We supply end-of-arm tools to firms that build robot deburring cells, and they mount them in their own machines. We need a compressed-air, right-angle grinding spindle that a robot carries in a clamp.

1. Quantity: 400 a year.
2. Rating at 6.3 bar: 380 W, and 18,000 rpm running free. It must never run faster than that. The fitter may slow it by hand.
3. Rotation: clockwise, seen from the body towards the tool.
4. Tools: burrs and mounted points with 6 mm shanks, up to 0.05 kg, held in collets that any tool dealer stocks.
5. Load: 40 N sideways at the collet's face, or 40 N pushing along the tool.
6. Mounting: split clamps of 41.5 mm bore, up to 50 mm wide. Nothing on the unit may be wider than that bore.
7. Reach: the tool's axis no more than 22 mm behind the front of the head, and the collet's face no more than 62 mm from the body's axis.
8. Overall length up to 215 mm, without hoses. Mass up to 1.7 kg.
9. The tool must point in any direction about the body's axis, set at commissioning and then locked.
10. Air: filtered and oiled, by a 10 mm tube, at most 0.8 m³/min of free air. Exhaust leaves at the rear, silenced, from a G1/4 port, so that some customers can pipe it away.
11. Surroundings: metal and abrasive dust, in any position.
12. Wearing parts of the motor must be replaceable on a bench without resetting any gears.

The maker should have CNC turning, milling and grinding, gear cutting, sheet metal and welding in house, with suppliers for castings, forgings, mouldings, heat treatment and plating.

## Design

**What 380 W at the collet means**

An air motor without a governor gives its best power near half its free speed. At 9,000 rpm, 380 W is 380 / 942 = 0.40 N·m, and at stall I expect about twice that, 0.8 N·m. The tool adds 40 N, sideways or endways. Sideways at 55 mm from the body's axis, that also tries to turn the head with 2.2 N·m.

**Where the motor goes**

I could put the motor ahead of the clamp or inside the clamped length. The finished motor cartridge ends 144.5 mm from the nose. With a 50 mm clamp seat, a 9 mm cap and a 28 mm silencer behind it, the unit would be 232 mm long, against 215 allowed. So the clamp grips round the motor. The price is that a tight clamp squeezes the seat of a motor with small clearances.

I choose a vane motor: it starts under load and fits a 32 mm cartridge. The cylinder is bored 25 mm and the rotor is 21.5 by 34.92 mm, set 1.71 mm off centre. At the widest point a vane stands out 3.46 mm, so 3.46 × 34.9 × 0.63 MPa gives 76 N at 12.5 mm, or 0.95 N·m at the very best, before friction and back pressure. The rotor needs 0.59 N·m at stall. Four phenolic vanes leave 3.1 mm of steel between the slots at their floor; six would leave 1.6.

One spiral bevel pair of 11 and 15 teeth turns the corner. The rotor then runs at 24,500 rpm and its vanes slide at 32 m/s. A 2:1 pair would raise that to 47 m/s, which I don't want with oil mist alone. A 1:1 pair would need about 13 mm more rotor for the same torque.

**A head short enough for corners**

The pinion sits on a 608 in front and a 698 behind, both inside the head's neck. The head can therefore be turned, or taken off, without touching the mesh. At stall the teeth carry 0.8 N·m / 9.8 mm = 82 N. With 13.7 mm of overhang on a 15.5 mm span, and the tilt from the pinion's thrust, the 608 sees about 160 N across its axis and less than that in thrust, a small part of its static rating of about 1.4 kN. The pinion is left-handed, so its thrust leads out of mesh, and the drive tightens its M6 thread.

The spindle has a 6001 below and a 696 above, 27.5 mm apart. A 40 N side force acts 38 mm below the lower one, so they carry 95 N and 55 N, plus their share of the tooth load, against static ratings of about 2.4 and 0.5 kN. The side force stresses the 7.6 mm relief above the lower journal to about 30 MPa. Even tripled for notch and tooth load, that is little for 42CrMo4, whose fatigue limit is above 300. Three nested wave washers push the spindle down with 75 N, so a 40 N end push doesn't lift the gear into mesh.

The upper bearing must pass the pinion's teeth when the spindle goes in, which limits the face width to 3.6 mm. Both gears are 16MnCr5, case-hardened, lapped together and kept as a set. Shims set the backlash to 0.12 mm.

The spindle's 19 mm step runs at 18 m/s, too fast for a plain NBR lip. I close the exit with a labyrinth of 0.2 mm radial gap and a grease-packed groove.

The head has two crossing rooms and a grease channel that no lathe can reach, so it is the one piece that gets a casting die: investment cast 42CrMo4, then turned. Aluminium would be lighter, but only 1.8 mm is left between the neck's O-ring groove and the thread inside it, and the outer thread is jammed at every resetting.

**Turning the head and locking it**

The neck screws into the body with M32x1, and a ring jams it. At 30 N·m even a dry ring pulls about 30 / (0.2 × 0.032) = 4.7 kN. At a friction of 0.12 its face alone holds about 10 N·m, against 2.2 from the tool and 0.6 from the drive. Half a turn either way covers every direction and moves the head only 0.5 mm. A hexagon coupling with 1.5 mm of float takes that up.

**Four hundredths round the rotor**

The rotor passes the bore with 0.04 mm of clearance. Plates and cylinder are therefore finished to one diameter, and sit in two 32 mm seats, one in the clamp sleeve and one in the motor housing. The cylinder is hardened 100Cr6 and the plates are phosphor bronze, because vanes and rotor may brush them. Endways the rotor is 0.08 mm shorter than the cylinder, and a collar chosen from nine ground lengths shares that out.

An M24x1 ring clamps the whole stack through the front bearing's outer ring. At 6 N·m it gives 6 / (0.15 × 0.024) = 1.7 kN. Air at 6.3 bar on 32 mm pushes back with 0.5 kN.

The body round it is stainless 303, turned from tube and bar, with short sleeves joined by one pattern of 38 mm pilot and M37x1. A single long body would have fewer joints, but would bury the seats deep in one bore. The two joints that hold air have O-rings; all but the one that is opened for service take threadlocker. Leakage past the rotor's collar leaves by a hole in a flat of the clamp sleeve, ahead of the clamp seat.

**Air in, air out, and the free speed**

A bought push-in fitting takes the 10 mm tube, with a strainer behind it. A 3.7 mm orifice in the rear cap meters the supply, and a 5.5 mm nozzle dams the exhaust. Both are drilled into the cap, so the limit remains when a customer swaps the silencer for a hose. The silencer's throttle screw can only slow the motor. There are no cables. Collet (ISO 15488, size 16), bearings, circlips, pins and O-rings are bought too.

**Putting it together, and getting at the vanes**

The motor is built on the rotor: collar, front plate with bearing, circlip, vanes, cylinder, rear plate, rear bearing. It slides into the housing and is turned until it drops onto a pin in the rear cap that fits one hole only. Clamp sleeve, clamping ring, the other sleeves and the coupling follow. The head is built and shimmed apart, screwed in, aimed and locked. To change vanes, the head comes off whole, the clamping ring is slackened, the clamp sleeve is unscrewed, and the motor slides out. Its rear bearing and rear plate are then drawn off to free the vanes.

**Against the brief**

- 400 a year: met; one wax die, one cutting die for the gasket, and otherwise ordinary machining and grinding.
- 380 W: to be tested. I estimate 0.41 N·m at 9,000 rpm, 386 W, less whatever the governor's valve takes. If that is more than 6 W, the 3.7 mm orifice must be opened, within the air allowed.
- 18,000 rpm free, never more: missed, since two fixed bores can't hold the speed when the oil or the supply pressure changes. I estimate 17,900 when well oiled, which is a thin margin, and 16,000 nearly dry, which is short. Before release the motor needs a governor that keeps the spindle from passing 18,000, whatever the oil and the supply pressure. The model still lacks this governor: I have to work out its weights, spring and valve, and how the rotor drives it. Every unit's free speed is then tested. The 5.5 mm nozzle stays behind it in case it sticks, so the cell's oiler has to keep the motor from running dry, as the brief promises.
- Clockwise: met; the inlet drives the rotor clockwise seen from the rear, and the bevel pair turns the spindle clockwise seen towards the tool.
- 6 mm shanks, stock collets: met. Tools of 0.05 kg: met; 0.01 mm off centre they pull with 0.05 × 0.00001 × 1,885² = 1.8 N, against 40.
- 40 N sideways: met on the bearing and spindle loads above. 40 N endways: met, against 75 N.
- Clamp: met. The housing offers 58 mm of seat for 50. Free turning in a tightened clamp is to be tested.
- Width: not shown; body and silencer both end at 41.5 mm, with nothing to spare for tolerances. Before release the body needs 41.5 as its upper limit, and the silencer must be slimmer than its 20 mm.
- Reach: met, 19 mm and 55.5 mm against 22 and 62.
- Length: met without the governor, 195 mm, and 0.5 mm more with the head half a turn out. Mass: met without it; the pieces add up to about 1.52 kg. That leaves the governor 19.5 mm and 0.18 kg, and its layout must still show that it fits.
- Any direction, locked: met.
- Air: to be tested; I estimate 0.70 m³/min running free. Tube and G1/4: met. Rear exhaust: missed by the small leak past the rotor's collar, which leaves at the side. Before release I ask the buyer whether customers who pipe the exhaust away can accept that.
- Dust: to be tested, since the labyrinth touches nowhere.
- Vanes without resetting gears: met.

The weak spots are my own trades. Speed falls under load and depends on the oil. The 0.04 mm gap relies on a chain of close fits, which at their limits can use it up: in the 32 mm seats, plate and cylinder can each sit 0.025 mm off centre, opposite ways. Those fits must be closed up before release, and each motor must still be turned by hand once clamped. There is no brake, and the tool coasts to rest. The cell's door must therefore stay locked until it stands still, for a time that I have to measure before release, on a well-oiled motor with the heaviest and widest tool, and give to the cell's builder.

design.py (build123d, millimetres) builds the pieces and their assembly, and ends with product, the parts list, where each made piece names the folder of its shop programs. Its other words: bodies: what moves as one, the first standing still; joins: how the copies of a body hold; joints: a tree, each at 0 in the pose drawn; holds_by: the pair that keeps a setting, or hand, or load; flexible: thin and springy; couples: gears, screws, belts and cables; followers: pushed along until they touch; order: each copy with the way it comes from, and how far; show: about six seconds of the product at work; stands: false if it is held, hung or bolted down; mounted: what a wall, door or bench holds; comes_out: pulls right out; part_of: the larger machine; yearly: how many are made in a year; spec: the ratings, loads, sizes and flows of such a product; drives: what moves each axis; tools: tool points with their payload; tolerances: datums, sizes and fits that matter, by piece. Part 1 of 2:

FILE: design.py
"""Pneumatic right-angle robot spindle: 380 W, 18,000 rpm at 6.3 bar, 6 mm collet.

A four-vane air motor drives the collet spindle through a hexagon coupling and a spiral bevel pair.
Stations (_X) run from the nose to the rear, heights (_Z) from the body axis upward.
The outline of a turned piece is a list of (diameter, z) or (diameter, z, chamfer); a groove is (diameter, z0, z1).
"""
from functools import cache
from math import acos, asin, atan, cos, hypot, log, pi, radians, sin, sqrt, tan

from build123d import *


# Fits and edges
SLIP = 0.02  # play of a pilot or a seat
PRESS = 0.02
BEARING_FIT = 0.005  # journals are ground to k5
SEAT_PLAY = 0.01  # of an outer ring in its H6 seat
SEAL_PLAY = 0.1  # of a shaft in a gap seal
EDGE = 0.3
LEAD_IN = 0.5
THREAD_START = 0.7
PITCH = 1  # all metric threads
RELIEF_W, RELIEF_OVER = 2, 0.2  # behind threads
UNDERCUT_R, UNDERCUT_DEPTH = 0.6, 0.2  # at ground shoulders
QUENCH_R = 0.5  # in the pockets of a piece that is hardened through

# Body; a _TURN is the angle at which a piece's flats come to stand when it is tight
BODY_D = 41.5  # the seat for the robot's clamp
LENGTH = 167
AXIS_Z = 55.5  # from the face of the collet nut
SPINDLE_X = 19
NECK_X = 44
RING_X = 45
HEAD_SLEEVE_X = 53.5
FRONT_SLEEVE_X = 69
CLAMP_SLEEVE_X = 89
HOUSING_X = 99
CAP_X = 158
LINE_X, LINE_W, LINE_DEPTH = 133, 0.4, 0.25  # a fine turned groove
SEAM, FINE_SEAM = 0.4, 0.15
RING_AF, RING_TURN = 36, 13
RING_NOSE_D, RING_NOSE_L = 38, 3
CLAMP_AF, CLAMP_TURN = 38, -25
CAP_AF = 36

# The joints between the sleeves: pilot, relief and M37x1; the two that hold air have a longer pilot with an O-ring
JOINT_D, JOINT_THREAD_L, JOINT_RELIEF_D = 37, 5, 35.6
PILOT_D, PILOT_L, SEALED_PILOT_L = 38, 2.5, 6
CORD, GLAND_W, GLAND_DEPTH = 1.5, 2.1, 1.2
SEAL_LEAD_L, SEAL_LEAD_ANGLE = 1.3, 20  # the lead-in for an O-ring, to ISO 3601-2
BODY_O_RING, NECK_O_RING = 35.5, 27.5

# Ball bearings to ISO 15 (bore, outside, width), greased and shielded
B608 = (8, 22, 7)
B626 = (6, 19, 6)
B696 = (6, 15, 5)
B698 = (8, 19, 6)
B6001 = (12, 28, 8)
SHIM = 0.2  # the middle one of a graded set
PINION_SHIM_BORE, SPINDLE_SHIM_BORE = 19, 25  # each passes over its gear

# Wave washers (bore, outside, thickness, free height, room); each pushes its shaft's end play out
SPINDLE_WAVE, SPINDLE_WAVES = (11, 14.7, 0.2, 1, 1), 3  # nested, 75 N in all: an end load of 40 N doesn't lift the spindle into mesh
SHAFT_WAVE = (14.2, 18.6, 0.2, 2.2, 1.5)  # 25 N, on rotor and pinion shaft

# Circlip to DIN 471 (groove, thickness, band, lug, eye)
CLIP_8 = (7.6, 0.8, 1.5, 3.2, 1.2)
CLIP_PLAY = 0.1

# Angle housing
BARREL_D, BARREL_Z = 38, -28.5
KNEE_Z, KNEE_BLEND, NOSE_LEAN = -20, 3, 15
NECK_D = 37
CHEEK_AF, CHEEK_Z, CHEEK_SLOPE = 34, -8.7, 7
CHEEK_END_X, CHEEK_RUN_OUT = 39.6, 3.4
CROWN_R, CREASE_R = 9, 3
VALLEY_R, RAMP_R = 1.5, 30
RECESS_D, RECESS_Z = 11.5, 16.5
EJECTOR_D, EJECTOR_DEPTH = 5.5, 0.15  # the wax die's ejector leaves a round on each cheek
CAST_STOCK = 0.8
NECK_THREAD_D, NECK_THREAD_X = 32, 60.5
NECK_PILOT_D, NECK_GLAND_X, NECK_END_X = 30, 64, 68
GEAR_ROOM_D, PINION_ROOM_D = 25.6, 20
GREASE_WAY_W, GREASE_WAY_TO = 3, 9.5

# Drive-in grease nipple to DIN 3405
NIPPLE_D, NIPPLE_RIDGE_D, NIPPLE_L = 6, 6.08, 3.5
NIPPLE_HEAD_D, NIPPLE_HEAD_L = 8, 1.2

# Spiral bevel pair, case-hardened, lapped together and kept as a set
MODULE = 1.5  # the smallest that a 1 mm ball mill can cut
PINION_TEETH, GEAR_TEETH = 11, 15
FACE_WIDTH = 3.6  # the upper spindle bearing passes the pinion's toe
PRESSURE_ANGLE, SPIRAL_ANGLE = 20, 35
BACKLASH = 0.12  # set by the shims; more than the lower spindle bearing's whole end play can take away
CROWNING, TIP_RELIEF = 0.01, 0.01  # how far a flank falls back at toe and heel, and at its tip
ADDENDUM, TIP_CLEARANCE = 0.82, 0.19  # in modules
SHIFT, ROOT_FILLET = 0.08, 0.3  # in modules

# Pinion, its shaft and the coupling
PINION_BEARING_X, SHAFT_BEARING_X = 39, 55
PINION_FACE, PINION_HUB_D = 9, 12
PINION_AF, PINION_FLAT_L = 10, 4
PINION_THREAD_D, PINION_PILOT_L = 6, 2.5
SHAFT_COLLAR_D = 11
SPACER_D, SHOULDER_608_D = 11.5, 18  # what bears on the inner ring alone, and on the outer ring alone
BEARING_RING_X, BEARING_RING_L, BEARING_RING_RECESS = 62, 6, 1.5
LOCK_THREAD_D, BEARING_RING_PCD = 24, 18.5
PIN_HOLE_D, PIN_HOLE_DEPTH = 2.5, 3  # for a face spanner
HEX_AF, HEX_D = 6, 6.8
SHAFT_HEX_L, ROTOR_HEX_L = 9, 8  # the pinion shaft's enters the coupling before the neck's thread bites
HEX_PLAY, HEX_PILOT_D = 0.1, 6.3
COUPLING_X, COUPLING_FLOAT = 65.5, 1.5  # the head, screwed right in, stops on the lock ring and leaves the shafts free
COUPLING_D, COUPLING_L = 12, 17

# Spindle nose and nut
NOSE_D, NOSE_THREAD_Z = 19, -37
RUN_OUT_D, RUN_OUT_W = 17.7, 1  # the groove in which the thread ends
NOSE_AF, SPINDLE_TURN = 17, -5
NUT_D, NUT_L, NUT_CHAMFER = 23, 17.5, 1.6
NUT_AF, NUT_FLAT_L, NUT_TURN = 20, 7, 23

# Spindle inside the head
LOWER_BEARING_Z, UPPER_BEARING_Z = -21.5, 7.5
SHOULDER_D, SLINGER_Z = 16, -25
GEAR_SEAT_D, GEAR_HUB_D = 8, 16
GEAR_FACE_Z, SPINDLE_CLIP_Z = -7, 3.5
KEY_W, KEY_L, KEY_DEPTH = 2, 6, 1.2  # DIN 6885 A
CAP_THREAD_D, CAP_PCD, CAP_HOLE_DEPTH, CAP_RECESS_D = 32, 26, 2.5, 25
LABYRINTH_GAP, LABYRINTH_END_GAP = 0.2, 0.4
CATCH_D, CATCH_W = 21.5, 1.5  # a groove, packed with grease, that takes what the slinger throws off

# Collet to ISO 15488 size 16, and the lip in the nut that keeps and extracts it
SHANK_D = 6
COLLET_D, COLLET_L = 17, 27.5
COLLET_GAUGE_D, COLLET_GAUGE_L = 16, 10
COLLET_TAPER, COLLET_NOSE = 8, 30  # degrees
COLLET_CONE_L, COLLET_SET_BACK = 4, 0.3
COLLET_GROOVE = (13.8, 4.3, 7)
SLITS, SLIT_W, SLIT_L = 6, 0.5, 22
SOCKET_D, SOCKET_END = 11, 19.5
LIP_D, LIP_Z, LIP_T = 16.4, 5.1, 1.5
NUT_ROOM_D, NUT_STEP_L = 18, 1.3

# Vane motor; angles count from the seal line, the way the rotor turns
CARTRIDGE_D = 32
CARTRIDGE_PLAY = 0.01  # of plates and cylinder in their seats, which alone centre the rotor in the bore
CYLINDER_BORE, CYLINDER_L = 25, 35
ROTOR_D = 21.5
SEAL_GAP, END_GAP = 0.04, 0.04
GROUND_ZONE, PLATE_ZONE, SLEEVE_ZONE = 0.01, 0.02, 0.025  # in which the axes of the faces that set the seal gap lie
ROTOR_L_BAND = 0.01  # each way
VANES = 4
VANE_T, VANE_L, VANE_H = 1.5, 34.9, 7.5
VANE_END_H, VANE_TAPER_L, VANE_TIP_R = 5.2, 9, 1.5
SLOT_W, SLOT_SAW_D = 1.6, 40
SLOT_FLOOR_R, SLOT_END_R = 3, 4.4
FRONT_WEB, REAR_WEB, REAR_PLATE_L = 6, 3, 12
COLLAR_D, REAR_SHOULDER_D = 10.5, 7.5
BEARING_SHIFT = 0.04  # how far the wave washer moves the front bearing's inner ring ahead of its outer ring
FLOAT = 0.5  # room ahead of the rear bearing's outer ring, and ahead of the front plate
DOWEL_D, DOWEL_HOLE_D, DOWEL_R = 2.5, 2.6, 13.4
FRONT_DOWEL_L, REAR_DOWEL_L, DOWEL_OUT = 12, 8, 3
CAP_DOWEL_D, CAP_DOWEL_L, CAP_DOWEL_OUT = 4, 10, 4  # too thick for any air way in the rear plate, so the motor seats one way only
CAP_DOWEL_R, CAP_DOWEL_ANGLE = 12.8, 120
GASKET_D, GASKET_T, GASKET_SQUEEZE = 35.4, 0.5, 0.04
HUB_D, HUB_NOSE_D, HUB_NOSE_L = 18.6, 14, 1  # on the rear cap; they centre the gasket and the wave washer

# Air ways; a curved passage is (radius, width, from angle, to angle)
ORIFICE_D = 3.7  # meters the air that goes in
NOZZLE_D = 5.5  # dams the exhaust, and so limits the free speed however far the throttle is opened
SCREEN_ROOM_L, CAP_INLET_DEPTH = 1.5, 3.5
INLET = (12.7, 3, 22, 60)
FEED_POCKET, FEED_POCKET_DEPTH = (11.9, 6, 24, 54), 7
FEED_D, FEED_R, FEED_ANGLES = 2.5, 13.4, (24, 42)
LIFT_GROOVE, LIFT_DEPTH = (5.8, 2, 30, 120), 1
LIFT_FEED_ANGLES = (75, 30)  # at the groove and at the inlet: it runs aslant, so that no vane's end can drop into it
EXHAUST_ANGLE, EXHAUST_L, EXHAUST_W = 250, 13.5, 3
EXHAUST_AT = (16.5, 22.5, 28.5)
SECOND_EXHAUST_ANGLE, SECOND_EXHAUST_D = 320, 4
JACKET_D, JACKET_END_X = 35, 129
NOTCH, NOTCH_DEPTH = (17, 6, 245, 330), 9.5  # about the centre of the bore
GASKET_OUTLET = (14, 4.4, 240, 330)
CAP_OUTLET, CAP_POCKET_DEPTH = (13.25, 6, 180, 328), 8.5
VENT_W, VENT_ANGLE = 5, 285  # from the rear bearing's room to the exhaust

# What leaks past the rotor collar leaves behind the front bearing, through the clamp sleeve's far flat
LEAK_ROOM_L = 3.5
LEAK_HOLES, LEAK_HOLE_D, LEAK_HOLE_Z = 4, 2.5, 9.1
BLEED_GROOVE_D, BLEED_GROOVE_W, BLEED_D = 35, 5, 4

# Ports: G1/4 to ISO 228
PORT_D, PORT_PITCH, PORT_CORE_D = 13.157, 1.337, 11.8
PORT_THREAD_L, PORT_DEPTH, PORT_BORE = 9, 11.2, 8
STUD_L = 7
SCREEN_D, SCREEN_L, SCREEN_T = 11.7, 4, 0.5
PORT_R = 10.75
INLET_ANGLE, OUTLET_ANGLE, OUTLET_TURN = 50, 180, 11

# Push-in fitting and silencer
TUBE_D = 10
FITTING_L = 19.2
FITTING_AF, FITTING_HEX_L, FITTING_TURN = 17, 7.5, 17
RELEASE_D, RELEASE_L = 16.5, 2.2
RELEASE_NECK_D, RELEASE_BARB_D = 12, 12.8
RELEASE_DEPTH, RELEASE_CATCH, TUBE_STOP = 6, 4.5, 3
SILENCER_D, SILENCER_L = 20, 19.6
SILENCER_AF, SILENCER_HEX_L, SILENCER_TURN = 17, 4.2, 28
SEAL_D, SEAL_T = 18, 1
BOSS_D, BOSS_L = 9, 1.8
THROTTLE_D, THROTTLE_OUT = 6, 1.4
THROTTLE_SEAT_Z, THROTTLE_PLUG_D, THROTTLE_TRAVEL = 3, 10, 4
SILENCER_BORE, WINDOW_D, WINDOW_Z = 16, 5.5, 6.2

# What follows from the sizes
CONE_DISTANCE = MODULE * hypot(PINION_TEETH, GEAR_TEETH) / 2
RATIO = GEAR_TEETH / PINION_TEETH
CARTRIDGE_OUT_D = CARTRIDGE_D - CARTRIDGE_PLAY
ECCENTRIC = (CYLINDER_BORE - ROTOR_D) / 2 - SEAL_GAP
MOTOR_TURN = OUTLET_TURN - OUTLET_ANGLE
SPIGOT_L, SEALED_SPIGOT_L = (pilot + RELIEF_W + JOINT_THREAD_L for pilot in (PILOT_L, SEALED_PILOT_L))
GASKET_X = CAP_X - SEALED_SPIGOT_L - GASKET_T
REAR_PLATE_X = GASKET_X + GASKET_SQUEEZE - REAR_PLATE_L
CYLINDER_X = REAR_PLATE_X - CYLINDER_L
FRONT_PLATE_L = FRONT_WEB + B608[2]
FRONT_PLATE_X = CYLINDER_X - FRONT_PLATE_L
BLEED_X = FRONT_PLATE_X + LEAK_HOLE_Z
ROTOR_X = CYLINDER_X + END_GAP
ROTOR_L = CYLINDER_L - 2 * END_GAP
COLLAR_L = FRONT_WEB + END_GAP + BEARING_SHIFT  # the middle one of a set of nine that is ground in steps of 0.02
REAR_BEARING_X = REAR_PLATE_X + REAR_WEB + FLOAT
HUB_X = REAR_BEARING_X + B626[2] + SHAFT_WAVE[4]
SPACER_L = SHAFT_BEARING_X - PINION_BEARING_X - B608[2]
GEAR_BACK_Z = LOWER_BEARING_Z + B6001[2]
ROOF_Z = UPPER_BEARING_Z + B696[2] + SPINDLE_WAVE[4]
COLLET_Z = COLLET_SET_BACK - AXIS_Z
NOSE_Z = COLLET_Z + COLLET_GAUGE_L
KEY_Z = (GEAR_BACK_Z + GEAR_FACE_Z) / 2
JOURNAL_6, JOURNAL_8, JOURNAL_12 = (bearing[0] + BEARING_FIT for bearing in (B626, B608, B6001))


# Sketches that several pieces share

def corners(outline):
    """An outline's points as (diameter, z), with its chamfers worked in."""
    points = []
    for k, (d, z, *size) in enumerate(outline):
        if not size:
            points.append((d, z))
            continue
        for other in (outline[k - 1] if k else None, outline[k + 1] if k + 1 < len(outline) else None):
            if other is None:
                inward = -1 if isinstance(outline, Outside) else 1
                points.append((d + 2 * size[0] * inward, z))
            else:
                share = size[0] / hypot((other[0] - d) / 2, other[1] - z)
                points.append((d + (other[0] - d) * share, z + (other[1] - z) * share))
    return points


class Outside(list):
    """The outer outline of a turned piece; a chamfer at its end runs toward the axis."""


def half_section(outside, inside=None):
    """The face that is revolved about Z."""
    outer = corners(outside)
    inner = corners(inside) if inside else [(0, outer[0][1]), (0, outer[-1][1])]
    with BuildSketch(Plane.XZ) as face:
        Polygon(*dict.fromkeys((d / 2, z) for d, z in inner + outer[::-1]), align=None)
    return face.sketch


def groove_section(groove, opens_to):
    d, z0, z1 = groove
    return half_section([(max(d, opens_to), z0), (max(d, opens_to), z1)], [(min(d, opens_to), z0), (min(d, opens_to), z1)])


def flats(across, z):
    """What two spanner flats, square to Y, take away."""
    with BuildSketch(Plane.XY.offset(z)) as pair:
        with Locations((0, across), (0, -across)):
            Rectangle(2 * across, across)
    return pair.sketch


def round_hexagon(across, z):
    """What a hexagon takes away from a round."""
    with BuildSketch(Plane.XY.offset(z)) as rim:
        Circle(across)
        RegularPolygon(across / 2, 6, major_radius=False, mode=Mode.SUBTRACT)
    return rim.sketch


def polar(radius, angle):
    """A place in the motor; the rotor turns about -Z."""
    return radius * cos(radians(angle)), -radius * sin(radians(angle))


def kidney(passage, z, centre=(0, 0)):
    radius, width, start, end = passage
    with BuildSketch(Plane.XY.offset(z)) as slot:
        SlotArc(Edge.make_three_point_arc(*(Vector(polar(radius, a)) + Vector(centre) for a in (start, (start + end) / 2, end))), width)
    return slot.sketch


def plain(d, length):
    return [(d, 0, EDGE), (d, length, EDGE)]


def spigot(shoulder, way, pilot=PILOT_L):
    """The male half of a body joint, from its shoulder outward."""
    step = shoulder + way * pilot
    return [(PILOT_D - SLIP, shoulder), (PILOT_D - SLIP, step - way * LEAD_IN), (JOINT_D, step),
            (JOINT_D, step + way * (RELIEF_W + JOINT_THREAD_L), THREAD_START)][::way]


def spigot_relief(shoulder, way, pilot=PILOT_L):
    return (JOINT_RELIEF_D, *sorted((shoulder + way * pilot, shoulder + way * (pilot + RELIEF_W))))


def gland(shoulder, way):
    """The O-ring's groove in a long pilot, with a full wall on each side."""
    return (PILOT_D - 2 * GLAND_DEPTH, *sorted((shoulder + way * PILOT_L, shoulder + way * (PILOT_L + GLAND_W))))


def seal_lead(d, mouth, way):
    """The cone that leads an O-ring into the bore d."""
    return [(d + 2 * SEAL_LEAD_L * tan(radians(SEAL_LEAD_ANGLE)), mouth), (d, mouth + way * SEAL_LEAD_L)]


def socket(mouth, way, pilot=PILOT_L):
    """The female half of a body joint, from its mouth to the start of the thread."""
    entry = seal_lead(PILOT_D, mouth, way) if pilot == SEALED_PILOT_L else [(PILOT_D, mouth, EDGE)]
    return [*entry, (PILOT_D, mouth + way * (pilot + PITCH)), (JOINT_D, mouth + way * (pilot + PITCH + LEAD_IN))][::way]


def undercut(d, shoulder, way):
    """The lowest point (diameter, z) of the round relief on a journal that leaves its shoulder that way."""
    return d - 2 * UNDERCUT_DEPTH, shoulder + way * UNDERCUT_R


def undercut_section(lowest):
    with BuildSketch(Plane.XZ) as face:
        with Locations((lowest[0] / 2 + UNDERCUT_R, lowest[1])):
            Circle(UNDERCUT_R - 0.01)
    return face.sketch


def clip_groove(clip, face, way):
    return (clip[0], *sorted((face, face + way * (clip[1] + CLIP_PLAY))))


# The angle housing; its origin is where the two axes cross

def arch(half_width, ramp=False):
    """The neck's section with its two cheeks; with ramp, the cheeks run down and out into the barrel."""
    radius = NECK_D / 2
    with BuildSketch() as section:
        Circle(radius)
        Rectangle(2 * half_width, 2 * NECK_D, mode=Mode.INTERSECT)
        if ramp:
            low = BARREL_Z - 2 * CAST_STOCK
            wide = half_width + (CHEEK_Z - low) * tan(radians(CHEEK_SLOPE))
            Polygon((-wide, low), (wide, low), (half_width, CHEEK_Z), (half_width, 0), (-half_width, 0), (-half_width, CHEEK_Z), align=None)
        for side, size in ((1, CROWN_R), (-1, RAMP_R if ramp else CREASE_R)):
            fillet([v for v in section.vertices() if abs(abs(v.X) - half_width) < 1e-6 and v.Y * side > 0], size)
    return section.sketch


@cache
def head_skin():
    """The cast outside: a barrel whose nose leans back, a round neck, and a flat cheek on each side."""
    radius, half_width, cheek_end = BARREL_D / 2, CHEEK_AF / 2, CHEEK_END_X - SPINDLE_X
    with BuildPart() as skin:
        for row in range(18):
            z = BARREL_Z - CAST_STOCK + row * KNEE_BLEND
            rise = z - KNEE_Z
            back = tan(radians(NOSE_LEAN)) * (rise if rise > KNEE_BLEND else max(rise + KNEE_BLEND, 0) ** 2 / (4 * KNEE_BLEND))
            side = sqrt(radius**2 - back**2 / 4)
            with BuildSketch(Plane.XY.offset(z)):
                with BuildLine():
                    ThreePointArc((back / 2, side), (back - radius, 0), (back / 2, -side))
                    ThreePointArc((back / 2, -side), (radius, 0), (back / 2, side))
                make_face()
        loft()
        with BuildSketch(Plane.YZ.offset(3)):
            Circle(NECK_D / 2)
            Rectangle(NECK_D, NECK_D, align=(Align.CENTER, Align.MAX), mode=Mode.INTERSECT)
        extrude(amount=cheek_end)
        fillet(skin.edges().sort_by_distance((radius, 0, -NECK_D / 2))[0], VALLEY_R)
        with Locations((3, 0, -4)):
            Box(cheek_end, CHEEK_AF + 1, NECK_D, align=(Align.MIN, Align.CENTER, Align.MIN))
        extrude(Plane.YZ.offset(cheek_end) * arch(half_width, ramp=True), amount=-2 * BARREL_D, dir=(1, 0, 0), mode=Mode.INTERSECT)
        nose_tip = ((NECK_D / 2 - KNEE_Z) * tan(radians(NOSE_LEAN)) - radius, 0, NECK_D / 2)
        fillet(skin.edges().sort_by_distance(nose_tip)[0], CREASE_R)
        # The cheeks run out into the round of the neck.
        swell = NECK_D / 2 - half_width - 0.05
        rows = [Plane.YZ.offset(cheek_end + CHEEK_RUN_OUT * k / 4) * arch(half_width + swell * (1 - cos(k * pi / 4)) / 2) for k in range(5)]
        loft(rows)
        extrude(rows[-1], amount=NECK_X - CHEEK_END_X - CHEEK_RUN_OUT + CAST_STOCK, dir=(1, 0, 0))
        with BuildSketch(Plane.XZ.offset(half_width), Plane.XZ.offset(-half_width)):
            Circle(EJECTOR_D / 2)
        extrude(amount=EJECTOR_DEPTH, both=True, mode=Mode.SUBTRACT)
    return skin.part


ALONG_NECK = Location(Plane.YZ.offset(-SPINDLE_X))  # takes an outline in stations onto the neck's axis
# The two rooms that stay as cast
GEAR_ROOM = [(GEAR_ROOM_D, GEAR_BACK_Z - 1), (GEAR_ROOM_D, -6), (19, 0), (16, UPPER_BEARING_Z - 1.5),
             (B696[1] - 2 * CAST_STOCK, UPPER_BEARING_Z - 0.3)]
PINION_ROOM = [(13, SPINDLE_X + 6.3), (PINION_ROOM_D, SPINDLE_X + 10), (PINION_ROOM_D, PINION_BEARING_X + 1)]
BARREL_IN = [(CAP_THREAD_D, BARREL_Z, EDGE), (CAP_THREAD_D, LOWER_BEARING_Z), (B6001[1] + SEAT_PLAY, LOWER_BEARING_Z, LEAD_IN),
             (B6001[1] + SEAT_PLAY, GEAR_BACK_Z + SHIM)]
BARREL_RELIEF = (CAP_THREAD_D + RELIEF_OVER, LOWER_BEARING_Z - RELIEF_W, LOWER_BEARING_Z)
UPPER_SEAT = [(B696[1] + SLIP, UPPER_BEARING_Z - 2), (B696[1] + SLIP, ROOF_Z)]
NECK_OUT = Outside([(NECK_THREAD_D, NECK_X), (NECK_THREAD_D, NECK_THREAD_X, THREAD_START), (NECK_PILOT_D - SLIP, NECK_THREAD_X),
                    (NECK_PILOT_D - SLIP, NECK_END_X, LEAD_IN)])
NECK_GLAND = (NECK_PILOT_D - 2 * GLAND_DEPTH, NECK_GLAND_X, NECK_GLAND_X + GLAND_W)
NECK_SEAT_END = BEARING_RING_X - 1.5
NECK_IN = [(B608[1] + SEAT_PLAY, PINION_BEARING_X - SHIM), (B608[1] + SEAT_PLAY, NECK_SEAT_END, LEAD_IN), (LOCK_THREAD_D, NECK_SEAT_END),
           (LOCK_THREAD_D, NECK_END_X, EDGE)]
NECK_RELIEF = (LOCK_THREAD_D + RELIEF_OVER, NECK_SEAT_END, NECK_SEAT_END + RELIEF_W)


def solid_section(inside):
    """The face that is revolved to take a bore away."""
    return half_section(corners(inside))


def grease_way():
    """The section of a cast channel that leads from the nipple, past the upper bearing, down onto the pinion."""
    with BuildSketch(Plane.XY.offset(ROOF_Z)) as way:
        with Locations((GREASE_WAY_TO - B696[1] / 4, 0)):
            SlotOverall(B696[1] / 2, GREASE_WAY_W)
    return way.sketch


def make_angle_housing():
    with BuildPart() as housing:
        add(head_skin())
        # Barrel face and neck shoulder, each with a broken edge
        revolve(half_section([(BARREL_D + 2, BARREL_Z - 2), (BARREL_D + 2, BARREL_Z + 1 + SEAM), (BARREL_D - 2 * SEAM, BARREL_Z)]), Axis.Z,
                mode=Mode.SUBTRACT)
        revolve(ALONG_NECK * half_section([(NECK_D - 2 * EDGE, NECK_X), (NECK_D + 2, NECK_X - 1 - EDGE), (NECK_D + 2, NECK_X + 2)]), Axis.X,
                mode=Mode.SUBTRACT)
        revolve(ALONG_NECK * half_section(NECK_OUT), Axis.X)
        revolve(ALONG_NECK * groove_section(NECK_GLAND, NECK_D), Axis.X, mode=Mode.SUBTRACT)
        for bore in (GEAR_ROOM, BARREL_IN, UPPER_SEAT):
            revolve(solid_section(bore), Axis.Z, mode=Mode.SUBTRACT)
        extrude(grease_way(), amount=GEAR_FACE_Z - ROOF_Z, mode=Mode.SUBTRACT)
        revolve(groove_section(BARREL_RELIEF, B6001[1]), Axis.Z, mode=Mode.SUBTRACT)
        for bore in (PINION_ROOM, NECK_IN):
            revolve(ALONG_NECK * solid_section(bore), Axis.X, mode=Mode.SUBTRACT)
        revolve(ALONG_NECK * groove_section(NECK_RELIEF, B608[1]), Axis.X, mode=Mode.SUBTRACT)
        with Locations((0, 0, NECK_D / 2 + 1)):
            CounterBoreHole(NIPPLE_D / 2, RECESS_D / 2, NECK_D / 2 + 1 - RECESS_Z, depth=NECK_D / 2)
    return housing.part


# The body; each piece has its origin at its front seam, and Z toward the rear

RING_L = HEAD_SLEEVE_X - RING_X
RING_OUT = Outside([(RING_NOSE_D, 0), (BODY_D, RING_NOSE_L), (BODY_D, RING_L, SEAM)])
RING_IN = [(NECK_THREAD_D + 0.4, 0), (NECK_THREAD_D + 0.4, 1.3), (NECK_THREAD_D, 1.5), (NECK_THREAD_D, RING_L, EDGE)]


def make_lock_ring():
    with BuildPart() as ring:
        revolve(half_section(RING_OUT, RING_IN), Axis.Z)
        extrude(flats(RING_AF, 0), amount=RING_L, mode=Mode.SUBTRACT)
    return ring.part


HEAD_SLEEVE_L = FRONT_SLEEVE_X - HEAD_SLEEVE_X
HEAD_SLEEVE_OUT = Outside([(BODY_D, 0, SEAM), (BODY_D, HEAD_SLEEVE_L, FINE_SEAM), *spigot(HEAD_SLEEVE_L, 1)])
HEAD_SLEEVE_STEP = NECK_THREAD_X + 2 - HEAD_SLEEVE_X
HEAD_SLEEVE_IN = [(NECK_THREAD_D, 0, EDGE), (NECK_THREAD_D, HEAD_SLEEVE_STEP), *seal_lead(NECK_PILOT_D, HEAD_SLEEVE_STEP, 1),
                  (NECK_PILOT_D, HEAD_SLEEVE_L + SPIGOT_L, LEAD_IN)]
HEAD_SLEEVE_RELIEF = (NECK_THREAD_D + RELIEF_OVER, HEAD_SLEEVE_STEP - RELIEF_W, HEAD_SLEEVE_STEP)


def make_head_sleeve():
    with BuildPart() as sleeve:
        revolve(half_section(HEAD_SLEEVE_OUT, HEAD_SLEEVE_IN), Axis.Z)
        revolve(groove_section(spigot_relief(HEAD_SLEEVE_L, 1), BODY_D), Axis.Z, mode=Mode.SUBTRACT)
        revolve(groove_section(HEAD_SLEEVE_RELIEF, NECK_PILOT_D), Axis.Z, mode=Mode.SUBTRACT)
    return sleeve.part


FRONT_SLEEVE_L = CLAMP_SLEEVE_X - FRONT_SLEEVE_X
FRONT_SLEEVE_OUT = Outside([(BODY_D, 0, FINE_SEAM), (BODY_D, FRONT_SLEEVE_L, SEAM)])
FRONT_SLEEVE_IN = [*socket(0, 1), *socket(FRONT_SLEEVE_L, -1)]


def make_front_sleeve():
    with BuildPart() as sleeve:
        revolve(half_section(FRONT_SLEEVE_OUT, FRONT_SLEEVE_IN), Axis.Z)
    return sleeve.part


CLAMP_L = HOUSING_X - CLAMP_SLEEVE_X
CLAMP_FLOOR = FRONT_PLATE_X - FLOAT - CLAMP_SLEEVE_X
CLAMP_OUT = Outside([*spigot(0, -1), (BODY_D, 0, SEAM), (BODY_D, CLAMP_L, SEAM), *spigot(CLAMP_L, 1, SEALED_PILOT_L)])
CLAMP_IN = [(LOCK_THREAD_D, -SPIGOT_L, EDGE), (LOCK_THREAD_D, CLAMP_FLOOR), (CARTRIDGE_D, CLAMP_FLOOR),
            (CARTRIDGE_D, CLAMP_L + SEALED_SPIGOT_L, LEAD_IN)]
CLAMP_GROOVES = [spigot_relief(0, -1), spigot_relief(CLAMP_L, 1, SEALED_PILOT_L), gland(CLAMP_L, 1)]
BLEED_Z = BLEED_X - CLAMP_SLEEVE_X
BLEED_GROOVE = (BLEED_GROOVE_D, BLEED_Z - BLEED_GROOVE_W / 2, BLEED_Z + BLEED_GROOVE_W / 2)


def make_clamp_sleeve():
    """Centres the front of the motor and carries the ring that clamps it. The bleed opens in a flat, which the robot's clamp can't cover."""
    with BuildPart() as sleeve:
        revolve(half_section(CLAMP_OUT, CLAMP_IN), Axis.Z)
        for groove in CLAMP_GROOVES:
            revolve(groove_section(groove, BODY_D), Axis.Z, mode=Mode.SUBTRACT)
        revolve(groove_section(BLEED_GROOVE, LOCK_THREAD_D), Axis.Z, mode=Mode.SUBTRACT)
        extrude(flats(CLAMP_AF, 0), amount=CLAMP_L, mode=Mode.SUBTRACT)
        with Locations(Plane((0, -CLAMP_AF / 2, BLEED_Z), z_dir=(0, -1, 0))):
            Hole(BLEED_D / 2, (CLAMP_AF - CARTRIDGE_D) / 2)
    return sleeve.part


HOUSING_L = CAP_X - HOUSING_X
SOCKET_DEPTH = SEALED_SPIGOT_L + RELIEF_W
HOUSING_OUT = Outside([(BODY_D, 0, SEAM), (BODY_D, HOUSING_L, SEAM)])
HOUSING_IN = [*socket(0, 1, SEALED_PILOT_L), (JOINT_D, SOCKET_DEPTH), (JACKET_D, SOCKET_DEPTH), (JACKET_D, JACKET_END_X - HOUSING_X - 1.5),
              (CARTRIDGE_D, JACKET_END_X - HOUSING_X), (CARTRIDGE_D, HOUSING_L - SOCKET_DEPTH, LEAD_IN),
              (JOINT_D, HOUSING_L - SOCKET_DEPTH), *socket(HOUSING_L, -1, SEALED_PILOT_L)]
HOUSING_LINE = (BODY_D - 2 * LINE_DEPTH, LINE_X - HOUSING_X - LINE_W / 2, LINE_X - HOUSING_X + LINE_W / 2)
HOUSING_RELIEFS = [(JOINT_D + RELIEF_OVER, z, z + RELIEF_W) for z in (SOCKET_DEPTH - RELIEF_W, HOUSING_L - SOCKET_DEPTH)]


def make_motor_housing():
    """The clamp seat. Its wide bore is the exhaust jacket, and its narrow one centres the rear of the motor."""
    with BuildPart() as housing:
        revolve(half_section(HOUSING_OUT, HOUSING_IN), Axis.Z)
        for relief in HOUSING_RELIEFS:
            revolve(groove_section(relief, JACKET_D), Axis.Z, mode=Mode.SUBTRACT)
        revolve(groove_section(HOUSING_LINE, BODY_D + 1), Axis.Z, mode=Mode.SUBTRACT)
    return housing.part


CAP_L = LENGTH - CAP_X
CAP_FLAT_L = CAP_L + 0.2
CAP_FACE_Z, HUB_Z = -SEALED_SPIGOT_L, HUB_X - CAP_X
CAP_OUT = Outside([(HUB_NOSE_D, HUB_Z - HUB_NOSE_L, EDGE), (HUB_NOSE_D, HUB_Z), (HUB_D, HUB_Z, EDGE), (HUB_D, CAP_FACE_Z),
                   *spigot(0, -1, SEALED_PILOT_L), (BODY_D, 0, SEAM), (BODY_D, CAP_L, SEAM)])
CAP_GROOVES = [spigot_relief(0, -1, SEALED_PILOT_L), gland(0, -1)]
PORTS = [polar(PORT_R, INLET_ANGLE), polar(PORT_R, OUTLET_ANGLE)]
ORIFICE_AT, NOZZLE_AT = polar(INLET[0], INLET_ANGLE), polar(CAP_OUTLET[0], OUTLET_ANGLE)
ORIFICE_DEPTH, NOZZLE_DEPTH = (CAP_L - CAP_FACE_Z - pocket + 1 for pocket in (CAP_INLET_DEPTH, CAP_POCKET_DEPTH))
SCREEN_ROOM_DEPTH = PORT_DEPTH + SCREEN_ROOM_L
CAP_PASSAGES = [(INLET, CAP_INLET_DEPTH), (CAP_OUTLET, CAP_POCKET_DEPTH)]
CAP_DOWEL_AT = polar(CAP_DOWEL_R, CAP_DOWEL_ANGLE)
CAP_DOWEL_IN = CAP_DOWEL_L - CAP_DOWEL_OUT


def make_rear_cap():
    with BuildPart() as cap:
        revolve(half_section(CAP_OUT), Axis.Z)
        for groove in CAP_GROOVES:
            revolve(groove_section(groove, BODY_D), Axis.Z, mode=Mode.SUBTRACT)
        extrude(flats(CAP_AF, CAP_L), amount=-CAP_FLAT_L, mode=Mode.SUBTRACT)
        with Locations(*[(*port, CAP_L) for port in PORTS]):
            CounterBoreHole(PORT_CORE_D / 2, PORT_D / 2, PORT_THREAD_L, depth=PORT_DEPTH)
        for at, d, depth in ((PORTS[0], PORT_BORE, SCREEN_ROOM_DEPTH), (ORIFICE_AT, ORIFICE_D, ORIFICE_DEPTH),
                             (NOZZLE_AT, NOZZLE_D, NOZZLE_DEPTH)):
            with Locations((*at, CAP_L)):
                Hole(d / 2, depth)
        for passage, depth in CAP_PASSAGES:
            extrude(kidney(passage, CAP_FACE_Z), amount=depth, dir=(0, 0, 1), mode=Mode.SUBTRACT)
        with Locations(Plane((*CAP_DOWEL_AT, CAP_FACE_Z), z_dir=(0, 0, -1))):
            CounterSinkHole((CAP_DOWEL_D - PRESS) / 2, CAP_DOWEL_D / 2 + EDGE, CAP_DOWEL_IN, counter_sink_angle=90)
            Hole(CAP_DOWEL_D / 2 - 0.1, CAP_DOWEL_IN + 1)
    return cap.part


# The motor

BORE_CENTRE = polar(ECCENTRIC, 180)
CYLINDER_OUT = Outside(plain(CARTRIDGE_OUT_D, CYLINDER_L))
DOWEL_AT = polar(DOWEL_R, 0)
DOWEL_DEPTH = REAR_DOWEL_L - DOWEL_OUT


def round_floored(passage, z, way, depth, centre=(0, 0)):
    """What a curved pocket with a rounded floor takes away."""
    with BuildPart() as pocket:
        extrude(kidney(passage, z, centre), amount=depth, dir=(0, 0, way))
        fillet(pocket.edges().group_by(Axis.Z)[-1 if way > 0 else 0], QUENCH_R)
    return pocket.part


def make_cylinder():
    """The rear dowel is fast in it, and would meet the front plate's dowel if it went on end for end."""
    with BuildPart() as cylinder:
        revolve(half_section(CYLINDER_OUT), Axis.Z)
        with Locations(BORE_CENTRE):
            Hole(CYLINDER_BORE / 2)
        # Two drillings carry the air from the rear pocket to the front one.
        with Locations(*[polar(FEED_R, angle) for angle in FEED_ANGLES]):
            Hole(FEED_D / 2)
        for z, way, hole in ((0, 1, DOWEL_HOLE_D), (CYLINDER_L, -1, DOWEL_D)):
            add(round_floored(FEED_POCKET, z, way, FEED_POCKET_DEPTH), mode=Mode.SUBTRACT)
            with Locations((*DOWEL_AT, z)):
                Hole(hole / 2, DOWEL_DEPTH)
        # Main exhaust, second exhaust, and the notch that leads both to the rear
        with BuildSketch(*[Plane((*BORE_CENTRE, z), x_dir=polar(1, EXHAUST_ANGLE + 90), z_dir=polar(1, EXHAUST_ANGLE))
                           for z in EXHAUST_AT]):
            SlotOverall(EXHAUST_L, EXHAUST_W)
        extrude(amount=CARTRIDGE_D, mode=Mode.SUBTRACT)
        with Locations(*[Plane((*polar(CARTRIDGE_D / 2, SECOND_EXHAUST_ANGLE), z), z_dir=polar(1, SECOND_EXHAUST_ANGLE))
                         for z in EXHAUST_AT]):
            Hole(SECOND_EXHAUST_D / 2, CARTRIDGE_D / 4)
        add(round_floored(NOTCH, CYLINDER_L, -1, NOTCH_DEPTH, BORE_CENTRE), mode=Mode.SUBTRACT)
    return cylinder.part


FRONT_PLATE_OUT = Outside(plain(CARTRIDGE_OUT_D, FRONT_PLATE_L))
FRONT_PLATE_IN = [(B608[1] + SEAT_PLAY, 0, EDGE), (B608[1] + SEAT_PLAY, B608[2]), (SHOULDER_608_D, B608[2]),
                  (SHOULDER_608_D, B608[2] + LEAK_ROOM_L), (COLLAR_D + SEAL_PLAY, B608[2] + LEAK_ROOM_L),
                  (COLLAR_D + SEAL_PLAY, FRONT_PLATE_L)]
LEAK_ANGLES = [(k + 0.5) * 360 / LEAK_HOLES for k in range(LEAK_HOLES)]
LEAK_HOLE_DEPTH = (CARTRIDGE_D - SHOULDER_608_D) / 2 + 1


def make_front_plate():
    with BuildPart() as plate:
        revolve(half_section(FRONT_PLATE_OUT, FRONT_PLATE_IN), Axis.Z)
        with Locations(DOWEL_AT):
            Hole((DOWEL_D - PRESS) / 2)
        with Locations(*[Plane((*polar(CARTRIDGE_D / 2, angle), LEAK_HOLE_Z), z_dir=polar(1, angle)) for angle in LEAK_ANGLES]):
            Hole(LEAK_HOLE_D / 2, LEAK_HOLE_DEPTH)
    return plate.part


REAR_PLATE_OUT = Outside(plain(CARTRIDGE_OUT_D, REAR_PLATE_L))
REAR_PLATE_IN = [(REAR_SHOULDER_D + SEAL_PLAY, 0), (REAR_SHOULDER_D + SEAL_PLAY, REAR_WEB), (B626[1] + SEAT_PLAY, REAR_WEB),
                 (B626[1] + SEAT_PLAY, REAR_PLATE_L, EDGE)]
LIFT_FEED = [polar(radius, angle) for radius, angle in zip((LIFT_GROOVE[0], INLET[0]), LIFT_FEED_ANGLES)]
CAP_DOWEL_HOLE_D, CAP_DOWEL_DEPTH = CAP_DOWEL_D + 0.1, CAP_DOWEL_OUT + LEAD_IN


def make_rear_plate():
    """The rear bearing's outer ring slides in it."""
    with BuildPart() as plate:
        revolve(half_section(REAR_PLATE_OUT, REAR_PLATE_IN), Axis.Z)
        extrude(kidney(INLET, 0), amount=REAR_PLATE_L, dir=(0, 0, 1), mode=Mode.SUBTRACT)
        extrude(kidney(NOTCH, 0, BORE_CENTRE), amount=REAR_PLATE_L, dir=(0, 0, 1), mode=Mode.SUBTRACT)
        # Air from the inlet lifts the vanes for starting.
        extrude(kidney(LIFT_GROOVE, 0), amount=LIFT_DEPTH, dir=(0, 0, 1), mode=Mode.SUBTRACT)
        with BuildSketch():
            with BuildLine():
                Line(*LIFT_FEED)
            trace(line_width=LIFT_GROOVE[1])
        extrude(amount=LIFT_DEPTH, dir=(0, 0, 1), mode=Mode.SUBTRACT)
        with Locations(Plane(DOWEL_AT, z_dir=(0, 0, -1))):
            CounterSinkHole(DOWEL_HOLE_D / 2, DOWEL_HOLE_D / 2 + EDGE, DOWEL_DEPTH, counter_sink_angle=90)
        with Locations((*CAP_DOWEL_AT, REAR_PLATE_L)):
            CounterSinkHole(CAP_DOWEL_HOLE_D / 2, CAP_DOWEL_HOLE_D / 2 + EDGE, CAP_DOWEL_DEPTH, counter_sink_angle=90)
    return plate.part


def make_gasket():
    """A ring that sits snug on the rear cap's hub, and that the cap's dowel keeps from turning."""
    with BuildPart() as gasket:
        with BuildSketch():
            Circle(GASKET_D / 2)
            Circle(HUB_D / 2, mode=Mode.SUBTRACT)
            with Locations(CAP_DOWEL_AT):
                Circle(CAP_DOWEL_HOLE_D / 2, mode=Mode.SUBTRACT)
            with Locations(polar(GASKET_OUTLET[0] / 2, VENT_ANGLE)):
                Rectangle(GASKET_OUTLET[0], VENT_W, rotation=-VENT_ANGLE, mode=Mode.SUBTRACT)
            for passage in (INLET, GASKET_OUTLET):
                add(kidney(passage, 0), mode=Mode.SUBTRACT)
        extrude(amount=GASKET_T)
    return gasket.part


# The rotor's origin is the front face of its body. Wave washer and air both push it forward, through shoulder and collar, onto the
# front bearing, whose outer ring is clamped; so the collar alone sets both end gaps.
ROTOR_HEX_Z = COUPLING_X + COUPLING_L - ROTOR_X
REAR_JOURNAL_Z = REAR_BEARING_X - ROTOR_X
ROTOR_END_Z = REAR_JOURNAL_Z + B626[2]
ROTOR_OUT = Outside([(HEX_D, ROTOR_HEX_Z - ROTOR_HEX_L, LEAD_IN), (HEX_D, ROTOR_HEX_Z), (JOURNAL_8, ROTOR_HEX_Z, EDGE), (JOURNAL_8, 0),
                     (ROTOR_D, 0), (ROTOR_D, ROTOR_L), (REAR_SHOULDER_D, ROTOR_L), (REAR_SHOULDER_D, REAR_JOURNAL_Z),
                     (JOURNAL_6, REAR_JOURNAL_Z), (JOURNAL_6, ROTOR_END_Z, EDGE)])
ROTOR_GROOVE = clip_groove(CLIP_8, -COLLAR_L - B608[2], -1)
ROTOR_UNDERCUTS = [undercut(JOURNAL_8, -0.1, -1), undercut(REAR_SHOULDER_D, ROTOR_L + 0.1, 1), undercut(JOURNAL_6, REAR_JOURNAL_Z, 1)]
SLOT_RUN_OUT = sqrt((SLOT_SAW_D / 2) ** 2 - (SLOT_SAW_D / 2 - SLOT_END_R + SLOT_FLOOR_R) ** 2)


def make_rotor():
    with BuildPart() as rotor:
        revolve(half_section(ROTOR_OUT), Axis.Z)
        revolve(groove_section(ROTOR_GROOVE, ROTOR_D), Axis.Z, mode=Mode.SUBTRACT)
        for lowest in ROTOR_UNDERCUTS:
            revolve(undercut_section(lowest), Axis.Z, mode=Mode.SUBTRACT)
        extrude(round_hexagon(HEX_AF, ROTOR_HEX_Z), amount=-ROTOR_HEX_L, mode=Mode.SUBTRACT)
        # The slots rise at both ends with the saw, which so clears the journals.
        with BuildSketch(*[Plane.XZ.rotated((0, 0, k * 360 / VANES)) for k in range(VANES)]):
            with Locations((SLOT_FLOOR_R + SLOT_SAW_D / 2, ROTOR_L / 2)):
                SlotCenterToCenter(ROTOR_L - 2 * SLOT_RUN_OUT, SLOT_SAW_D, rotation=90)
        extrude(amount=SLOT_W / 2, both=True, mode=Mode.SUBTRACT)
    return rotor.part


VANE_OUTLINE = [(0, -VANE_L / 2), (0, VANE_L / 2), (-VANE_END_H, VANE_L / 2), (-VANE_H, VANE_L / 2 - VANE_TAPER_L),
                (-VANE_H, VANE_TAPER_L - VANE_L / 2), (-VANE_END_H, -VANE_L / 2)]


def make_vane():
    """Its origin is the middle of its crowned tip, which points along X."""
    with BuildPart() as vane:
        with BuildSketch(Plane.XZ):
            Polygon(*VANE_OUTLINE, align=None)
        extrude(amount=VANE_T / 2, both=True)
        with BuildSketch():
            with Locations((-VANE_H, 0)):
                SlotOverall(2 * VANE_H, 2 * VANE_TIP_R)
        extrude(amount=VANE_L, both=True, mode=Mode.INTERSECT)
    return vane.part

def vane_reach(angle):
    """How far from the rotor's axis a vane's tip stands when it touches the bore."""
    return sqrt((CYLINDER_BORE / 2 - VANE_TIP_R) ** 2 - (ECCENTRIC * sin(radians(angle))) ** 2) - ECCENTRIC * cos(radians(angle)) + VANE_TIP_R


def sleeve(outside, bore, length):
    with BuildPart() as part:
        revolve(half_section(Outside(plain(outside, length)), plain(bore, length)), Axis.Z)
    return part.part


# Plain rings (outside, bore, length)
COLLAR = (COLLAR_D, B608[0] + SLIP, COLLAR_L)
INNER_SPACER = (SPACER_D, B608[0] + SLIP, SPACER_L)
GEAR_SPACER = (SPACER_D, GEAR_SEAT_D + 0.1, SPINDLE_CLIP_Z - GEAR_FACE_Z)


def make_rotor_collar():
    return sleeve(*COLLAR)


def make_inner_spacer():
    return sleeve(*INNER_SPACER)


def make_gear_spacer():
    return sleeve(*GEAR_SPACER)


OUTER_SPACER_L = BEARING_RING_X - PINION_BEARING_X - B608[2]
OUTER_SPACER_FLOOR = SPACER_L - SHAFT_WAVE[4]
OUTER_SPACER_OUT = Outside(plain(B608[1] - SEAT_PLAY, OUTER_SPACER_L))
OUTER_SPACER_IN = [(SHOULDER_608_D, 0), (SHOULDER_608_D, LEAD_IN), (SPACER_D + SEAL_PLAY, LEAD_IN),
                   (SPACER_D + SEAL_PLAY, OUTER_SPACER_FLOOR, EDGE), (B698[1] + SLIP, OUTER_SPACER_FLOOR),
                   (B698[1] + SLIP, OUTER_SPACER_L, EDGE)]


def make_outer_spacer():
    """Clamps the pinion's 608. The 698 slides in it, on a wave washer that draws the shaft back, the way the teeth push it.
    Its narrow bore is a gap seal round the inner spacer, between the gears' grease and the motor's air."""
    with BuildPart() as spacer:
        revolve(half_section(OUTER_SPACER_OUT, OUTER_SPACER_IN), Axis.Z)
    return spacer.part


COUPLING_OUT = Outside([(COUPLING_D, 0, LEAD_IN), (COUPLING_D, COUPLING_L, LEAD_IN)])
COUPLING_IN = [(HEX_PILOT_D, 0, LEAD_IN), (HEX_PILOT_D, COUPLING_L, LEAD_IN)]


def make_coupling():
    with BuildPart() as coupling:
        revolve(half_section(COUPLING_OUT, COUPLING_IN), Axis.Z)
        with BuildSketch():
            RegularPolygon((HEX_AF + HEX_PLAY) / 2, 6, major_radius=False)
        extrude(amount=COUPLING_L, mode=Mode.SUBTRACT)
    return coupling.part


# The bevel stage; gears and pinion shaft have their origin at the apex, and Z toward their back

class Bevel:
    """The cones and spherical involute flanks of one spiral bevel gear. Cone angles are in radians; hand is 1 for right, -1 for left."""

    def __init__(self, teeth, mate, shift, hand):
        self.teeth, self.hand = teeth, hand
        self.pitch = atan(teeth / mate)
        self.tip = self.pitch + atan((ADDENDUM + shift) * MODULE / CONE_DISTANCE)
        self.root = self.pitch - atan((ADDENDUM + TIP_CLEARANCE - shift) * MODULE / CONE_DISTANCE)
        transverse = atan(tan(radians(PRESSURE_ANGLE)) / cos(radians(SPIRAL_ANGLE)))
        self.base = asin(sin(self.pitch) * cos(transverse))
        self.pitch_gap = (pi / 2 - 2 * shift * tan(transverse) + BACKLASH / MODULE / 2) / teeth

    def involute(self, cone):
        cone = max(cone, self.base + 1e-9)
        return acos(cos(cone) / cos(self.base)) / sin(self.base) - acos(tan(self.base) / tan(cone))

    def half_gap(self, cone):
        relief = TIP_RELIEF * max((cone - self.pitch) / (self.tip - self.pitch), 0) ** 2 / (CONE_DISTANCE * sin(cone))
        return self.pitch_gap + self.involute(cone) - self.involute(self.pitch) + relief

    def gap_outline(self):
        """One gap from tip to tip, as (cone angle, angle about the axis)."""
        foot, top, sweep = self.root + ROOT_FILLET * MODULE / CONE_DISTANCE, self.tip + 0.01, radians(90 - PRESSURE_ANGLE)
        fillet_points = [(self.root + (foot - self.root) * (1 - cos(t)) / (1 - cos(sweep)), self.half_gap(foot) * sin(t) / sin(sweep))
                         for t in (sweep / 3, 2 * sweep / 3)]
        side = fillet_points + [(cone := foot + (top - foot) * k / 6, self.half_gap(cone)) for k in range(7)]
        return [(cone, -angle) for cone, angle in side[::-1]] + [(self.root, 0)] + side

    def point(self, distance, cone, angle):
        """A point of the first gap, which winds along a logarithmic spiral, and widens toward both ends by the crowning."""
        middle = CONE_DISTANCE - FACE_WIDTH / 2
        angle *= 1 + CROWNING * (2 * (distance - middle) / FACE_WIDTH) ** 2 / (self.pitch_gap * middle * sin(self.pitch))
        angle += self.hand * tan(radians(SPIRAL_ANGLE)) * log(distance / middle) / sin(self.pitch)
        return distance * sin(cone) * cos(angle), distance * sin(cone) * sin(angle), distance * cos(cone)

    def rim(self, distance, cone):
        """(diameter, z) where a cone meets the toe or the heel."""
        reach = distance / cos(cone - self.pitch)
        return 2 * reach * sin(cone), reach * cos(cone)

    def crown(self):
        """The blank's outline from the toe over the tips to the foot of the back cone."""
        return [self.rim(CONE_DISTANCE - FACE_WIDTH, self.tip), self.rim(CONE_DISTANCE, self.tip),
                self.rim(CONE_DISTANCE, self.root - 0.03)]

    def dish(self, z):
        """The front cone, from the tips down to the face at z."""
        d, top = self.crown()[0]
        return [(d, top), (d - 2 * (z - top) / tan(self.pitch), z)]

    def gap(self):
        first, last = self.crown()[0][1] - 0.2, self.crown()[-1][1] + 0.2
        with BuildPart() as gap:
            for k in range(7):
                z = first * (last / first) ** (k / 6)
                points = [self.point(z / cos(cone), cone, angle)[:2] for cone, angle in self.gap_outline()]
                with BuildSketch(Plane.XY.offset(z)):
                    with BuildLine():
                        Spline(points)
                        Polyline(points[-1], self.point(z / cos(self.tip + 0.05), self.tip + 0.05, 0)[:2], points[0])
                    make_face()
            loft()
        return gap.part


PINION, GEAR = Bevel(PINION_TEETH, GEAR_TEETH, SHIFT, -1), Bevel(GEAR_TEETH, PINION_TEETH, -SHIFT, 1)
PINION_BACK = PINION_BEARING_X - SPINDLE_X
PINION_PILOT_D, PINION_PILOT_Z = JOURNAL_8 + BEARING_FIT, PINION_BACK - PINION_PILOT_L
PINION_OUT = Outside([*PINION.crown(), (PINION_HUB_D, PINION.crown()[-1][1]), (PINION_HUB_D, PINION_BACK, EDGE)])
PINION_IN = [*PINION.dish(PINION_FACE), (PINION_THREAD_D, PINION_FACE), (PINION_THREAD_D, PINION_PILOT_Z - LEAD_IN),
             (PINION_PILOT_D, PINION_PILOT_Z - LEAD_IN), (PINION_PILOT_D, PINION_BACK, EDGE)]
PINION_FLAT_Z = PINION_PILOT_Z - LEAD_IN - PINION_FLAT_L


def make_pinion():
    """Left-handed, so that its thrust leads out of mesh; the drive tightens its thread."""
    gap = PINION.gap()
    with BuildPart() as pinion:
        revolve(half_section(PINION_OUT, PINION_IN), Axis.Z)
        with PolarLocations(0, PINION_TEETH):
            add(gap, mode=Mode.SUBTRACT)
        extrude(flats(PINION_AF, PINION_FLAT_Z), amount=PINION_FLAT_L, mode=Mode.SUBTRACT)
    return pinion.part


GEAR_OUT = Outside([*GEAR.crown(), (GEAR_HUB_D, GEAR.crown()[-1][1], LEAD_IN), (GEAR_HUB_D, -GEAR_BACK_Z, EDGE)])
GEAR_IN = [*GEAR.dish(-GEAR_FACE_Z), (GEAR_SEAT_D, -GEAR_FACE_Z, EDGE), (GEAR_SEAT_D, -GEAR_BACK_Z, EDGE)]
KEYWAY_TO = GEAR_SEAT_D / 2 + KEY_W - KEY_DEPTH + 0.2


def make_bevel_gear():
    gap = GEAR.gap()
    with BuildPart() as gear:
        revolve(half_section(GEAR_OUT, GEAR_IN), Axis.Z)
        with PolarLocations(0, GEAR_TEETH):
            add(gap, mode=Mode.SUBTRACT)
        Box(KEYWAY_TO, KEY_W, -2 * GEAR_BACK_Z, align=(Align.MIN, Align.CENTER, Align.MIN), mode=Mode.SUBTRACT)
    return gear.part


SHAFT_TIP_Z = PINION_FACE + LEAD_IN
SHAFT_COLLAR_Z = SHAFT_BEARING_X + B698[2] - SPINDLE_X
SHAFT_HEX_Z = COUPLING_X - COUPLING_FLOAT - SPINDLE_X
SHAFT_OUT = Outside([(PINION_THREAD_D, SHAFT_TIP_Z, THREAD_START), (PINION_THREAD_D, PINION_PILOT_Z), (JOURNAL_8, PINION_PILOT_Z, EDGE),
                     (JOURNAL_8, SHAFT_COLLAR_Z), (SHAFT_COLLAR_D, SHAFT_COLLAR_Z, EDGE), (SHAFT_COLLAR_D, SHAFT_HEX_Z, EDGE),
                     (HEX_D, SHAFT_HEX_Z), (HEX_D, SHAFT_HEX_Z + SHAFT_HEX_L, LEAD_IN)])
SHAFT_RELIEF = (PINION_THREAD_D - 1.4 * PITCH, PINION_PILOT_Z - RELIEF_W, PINION_PILOT_Z)
SHAFT_UNDERCUTS = [undercut(JOURNAL_8, SHAFT_COLLAR_Z, -1), undercut(HEX_AF, SHAFT_HEX_Z, 1)]


def make_pinion_shaft():
    with BuildPart() as shaft:
        revolve(half_section(SHAFT_OUT), Axis.Z)
        revolve(groove_section(SHAFT_RELIEF, B608[0]), Axis.Z, mode=Mode.SUBTRACT)
        for lowest in SHAFT_UNDERCUTS:
            revolve(undercut_section(lowest), Axis.Z, mode=Mode.SUBTRACT)
        extrude(round_hexagon(HEX_AF, SHAFT_HEX_Z), amount=SHAFT_HEX_L, mode=Mode.SUBTRACT)
    return shaft.part


BEARING_RING_OUT = Outside([(B608[1] - LEAD_IN, 0), (B608[1] - LEAD_IN, LEAD_IN), (LOCK_THREAD_D, LEAD_IN, THREAD_START),
                            (LOCK_THREAD_D, BEARING_RING_L, THREAD_START)])
BEARING_RING_IN = [(SHOULDER_608_D, 0), (SHOULDER_608_D, BEARING_RING_RECESS), (COUPLING_D + 1, BEARING_RING_RECESS),
                   (COUPLING_D + 1, BEARING_RING_L, EDGE)]


def make_bearing_ring():
    """One clamps the pinion's bearing. The other clamps the rotor's, and through it plates, cylinder and gasket, whatever their lengths."""
    with BuildPart() as ring:
        revolve(half_section(BEARING_RING_OUT, BEARING_RING_IN), Axis.Z)
        with Locations((0, 0, BEARING_RING_L)), PolarLocations(BEARING_RING_PCD / 2, 2):
            Hole(PIN_HOLE_D / 2, PIN_HOLE_DEPTH)
    return ring.part


# The spindle; its origin is where the two axes cross

def taper_d(z):
    """The collet's taper at z above its gauge line."""
    return COLLET_GAUGE_D - 2 * z * tan(radians(COLLET_TAPER))


GEAR_SEAT_Z = GEAR_BACK_Z - 2 * UNDERCUT_R  # the gear seats on the inner ring, not on this step
GEAR_SEAT_END = GEAR_FACE_Z - EDGE
SPINDLE_OUT = Outside([(NOSE_D, NOSE_Z, THREAD_START), (NOSE_D, SLINGER_Z, EDGE), (SHOULDER_D, SLINGER_Z), (SHOULDER_D, LOWER_BEARING_Z),
                       (JOURNAL_12, LOWER_BEARING_Z), (JOURNAL_12, GEAR_SEAT_Z, EDGE), (GEAR_SEAT_D + PRESS, GEAR_SEAT_Z),
                       (GEAR_SEAT_D + PRESS, GEAR_SEAT_END), (GEAR_SEAT_D - SLIP, GEAR_FACE_Z), (GEAR_SEAT_D - SLIP, UPPER_BEARING_Z),
                       (JOURNAL_6, UPPER_BEARING_Z), (JOURNAL_6, UPPER_BEARING_Z + B696[2], EDGE)])
SPINDLE_IN = [(COLLET_GAUGE_D, NOSE_Z), (SOCKET_D, NOSE_Z + (COLLET_GAUGE_D - SOCKET_D) / 2 / tan(radians(COLLET_TAPER))),
              (SOCKET_D, NOSE_Z + SOCKET_END)]
SPINDLE_GROOVE = clip_groove(CLIP_8, SPINDLE_CLIP_Z, 1)
SPINDLE_RUN_OUT = (RUN_OUT_D, NOSE_THREAD_Z - RUN_OUT_W, NOSE_THREAD_Z)
SPINDLE_UNDERCUTS = [undercut(JOURNAL_12, LOWER_BEARING_Z, 1), undercut(GEAR_SEAT_D + PRESS, GEAR_SEAT_Z, 1),
                     undercut(JOURNAL_6, UPPER_BEARING_Z, 1)]
KEY_FLOOR = GEAR_SEAT_D / 2 - KEY_DEPTH
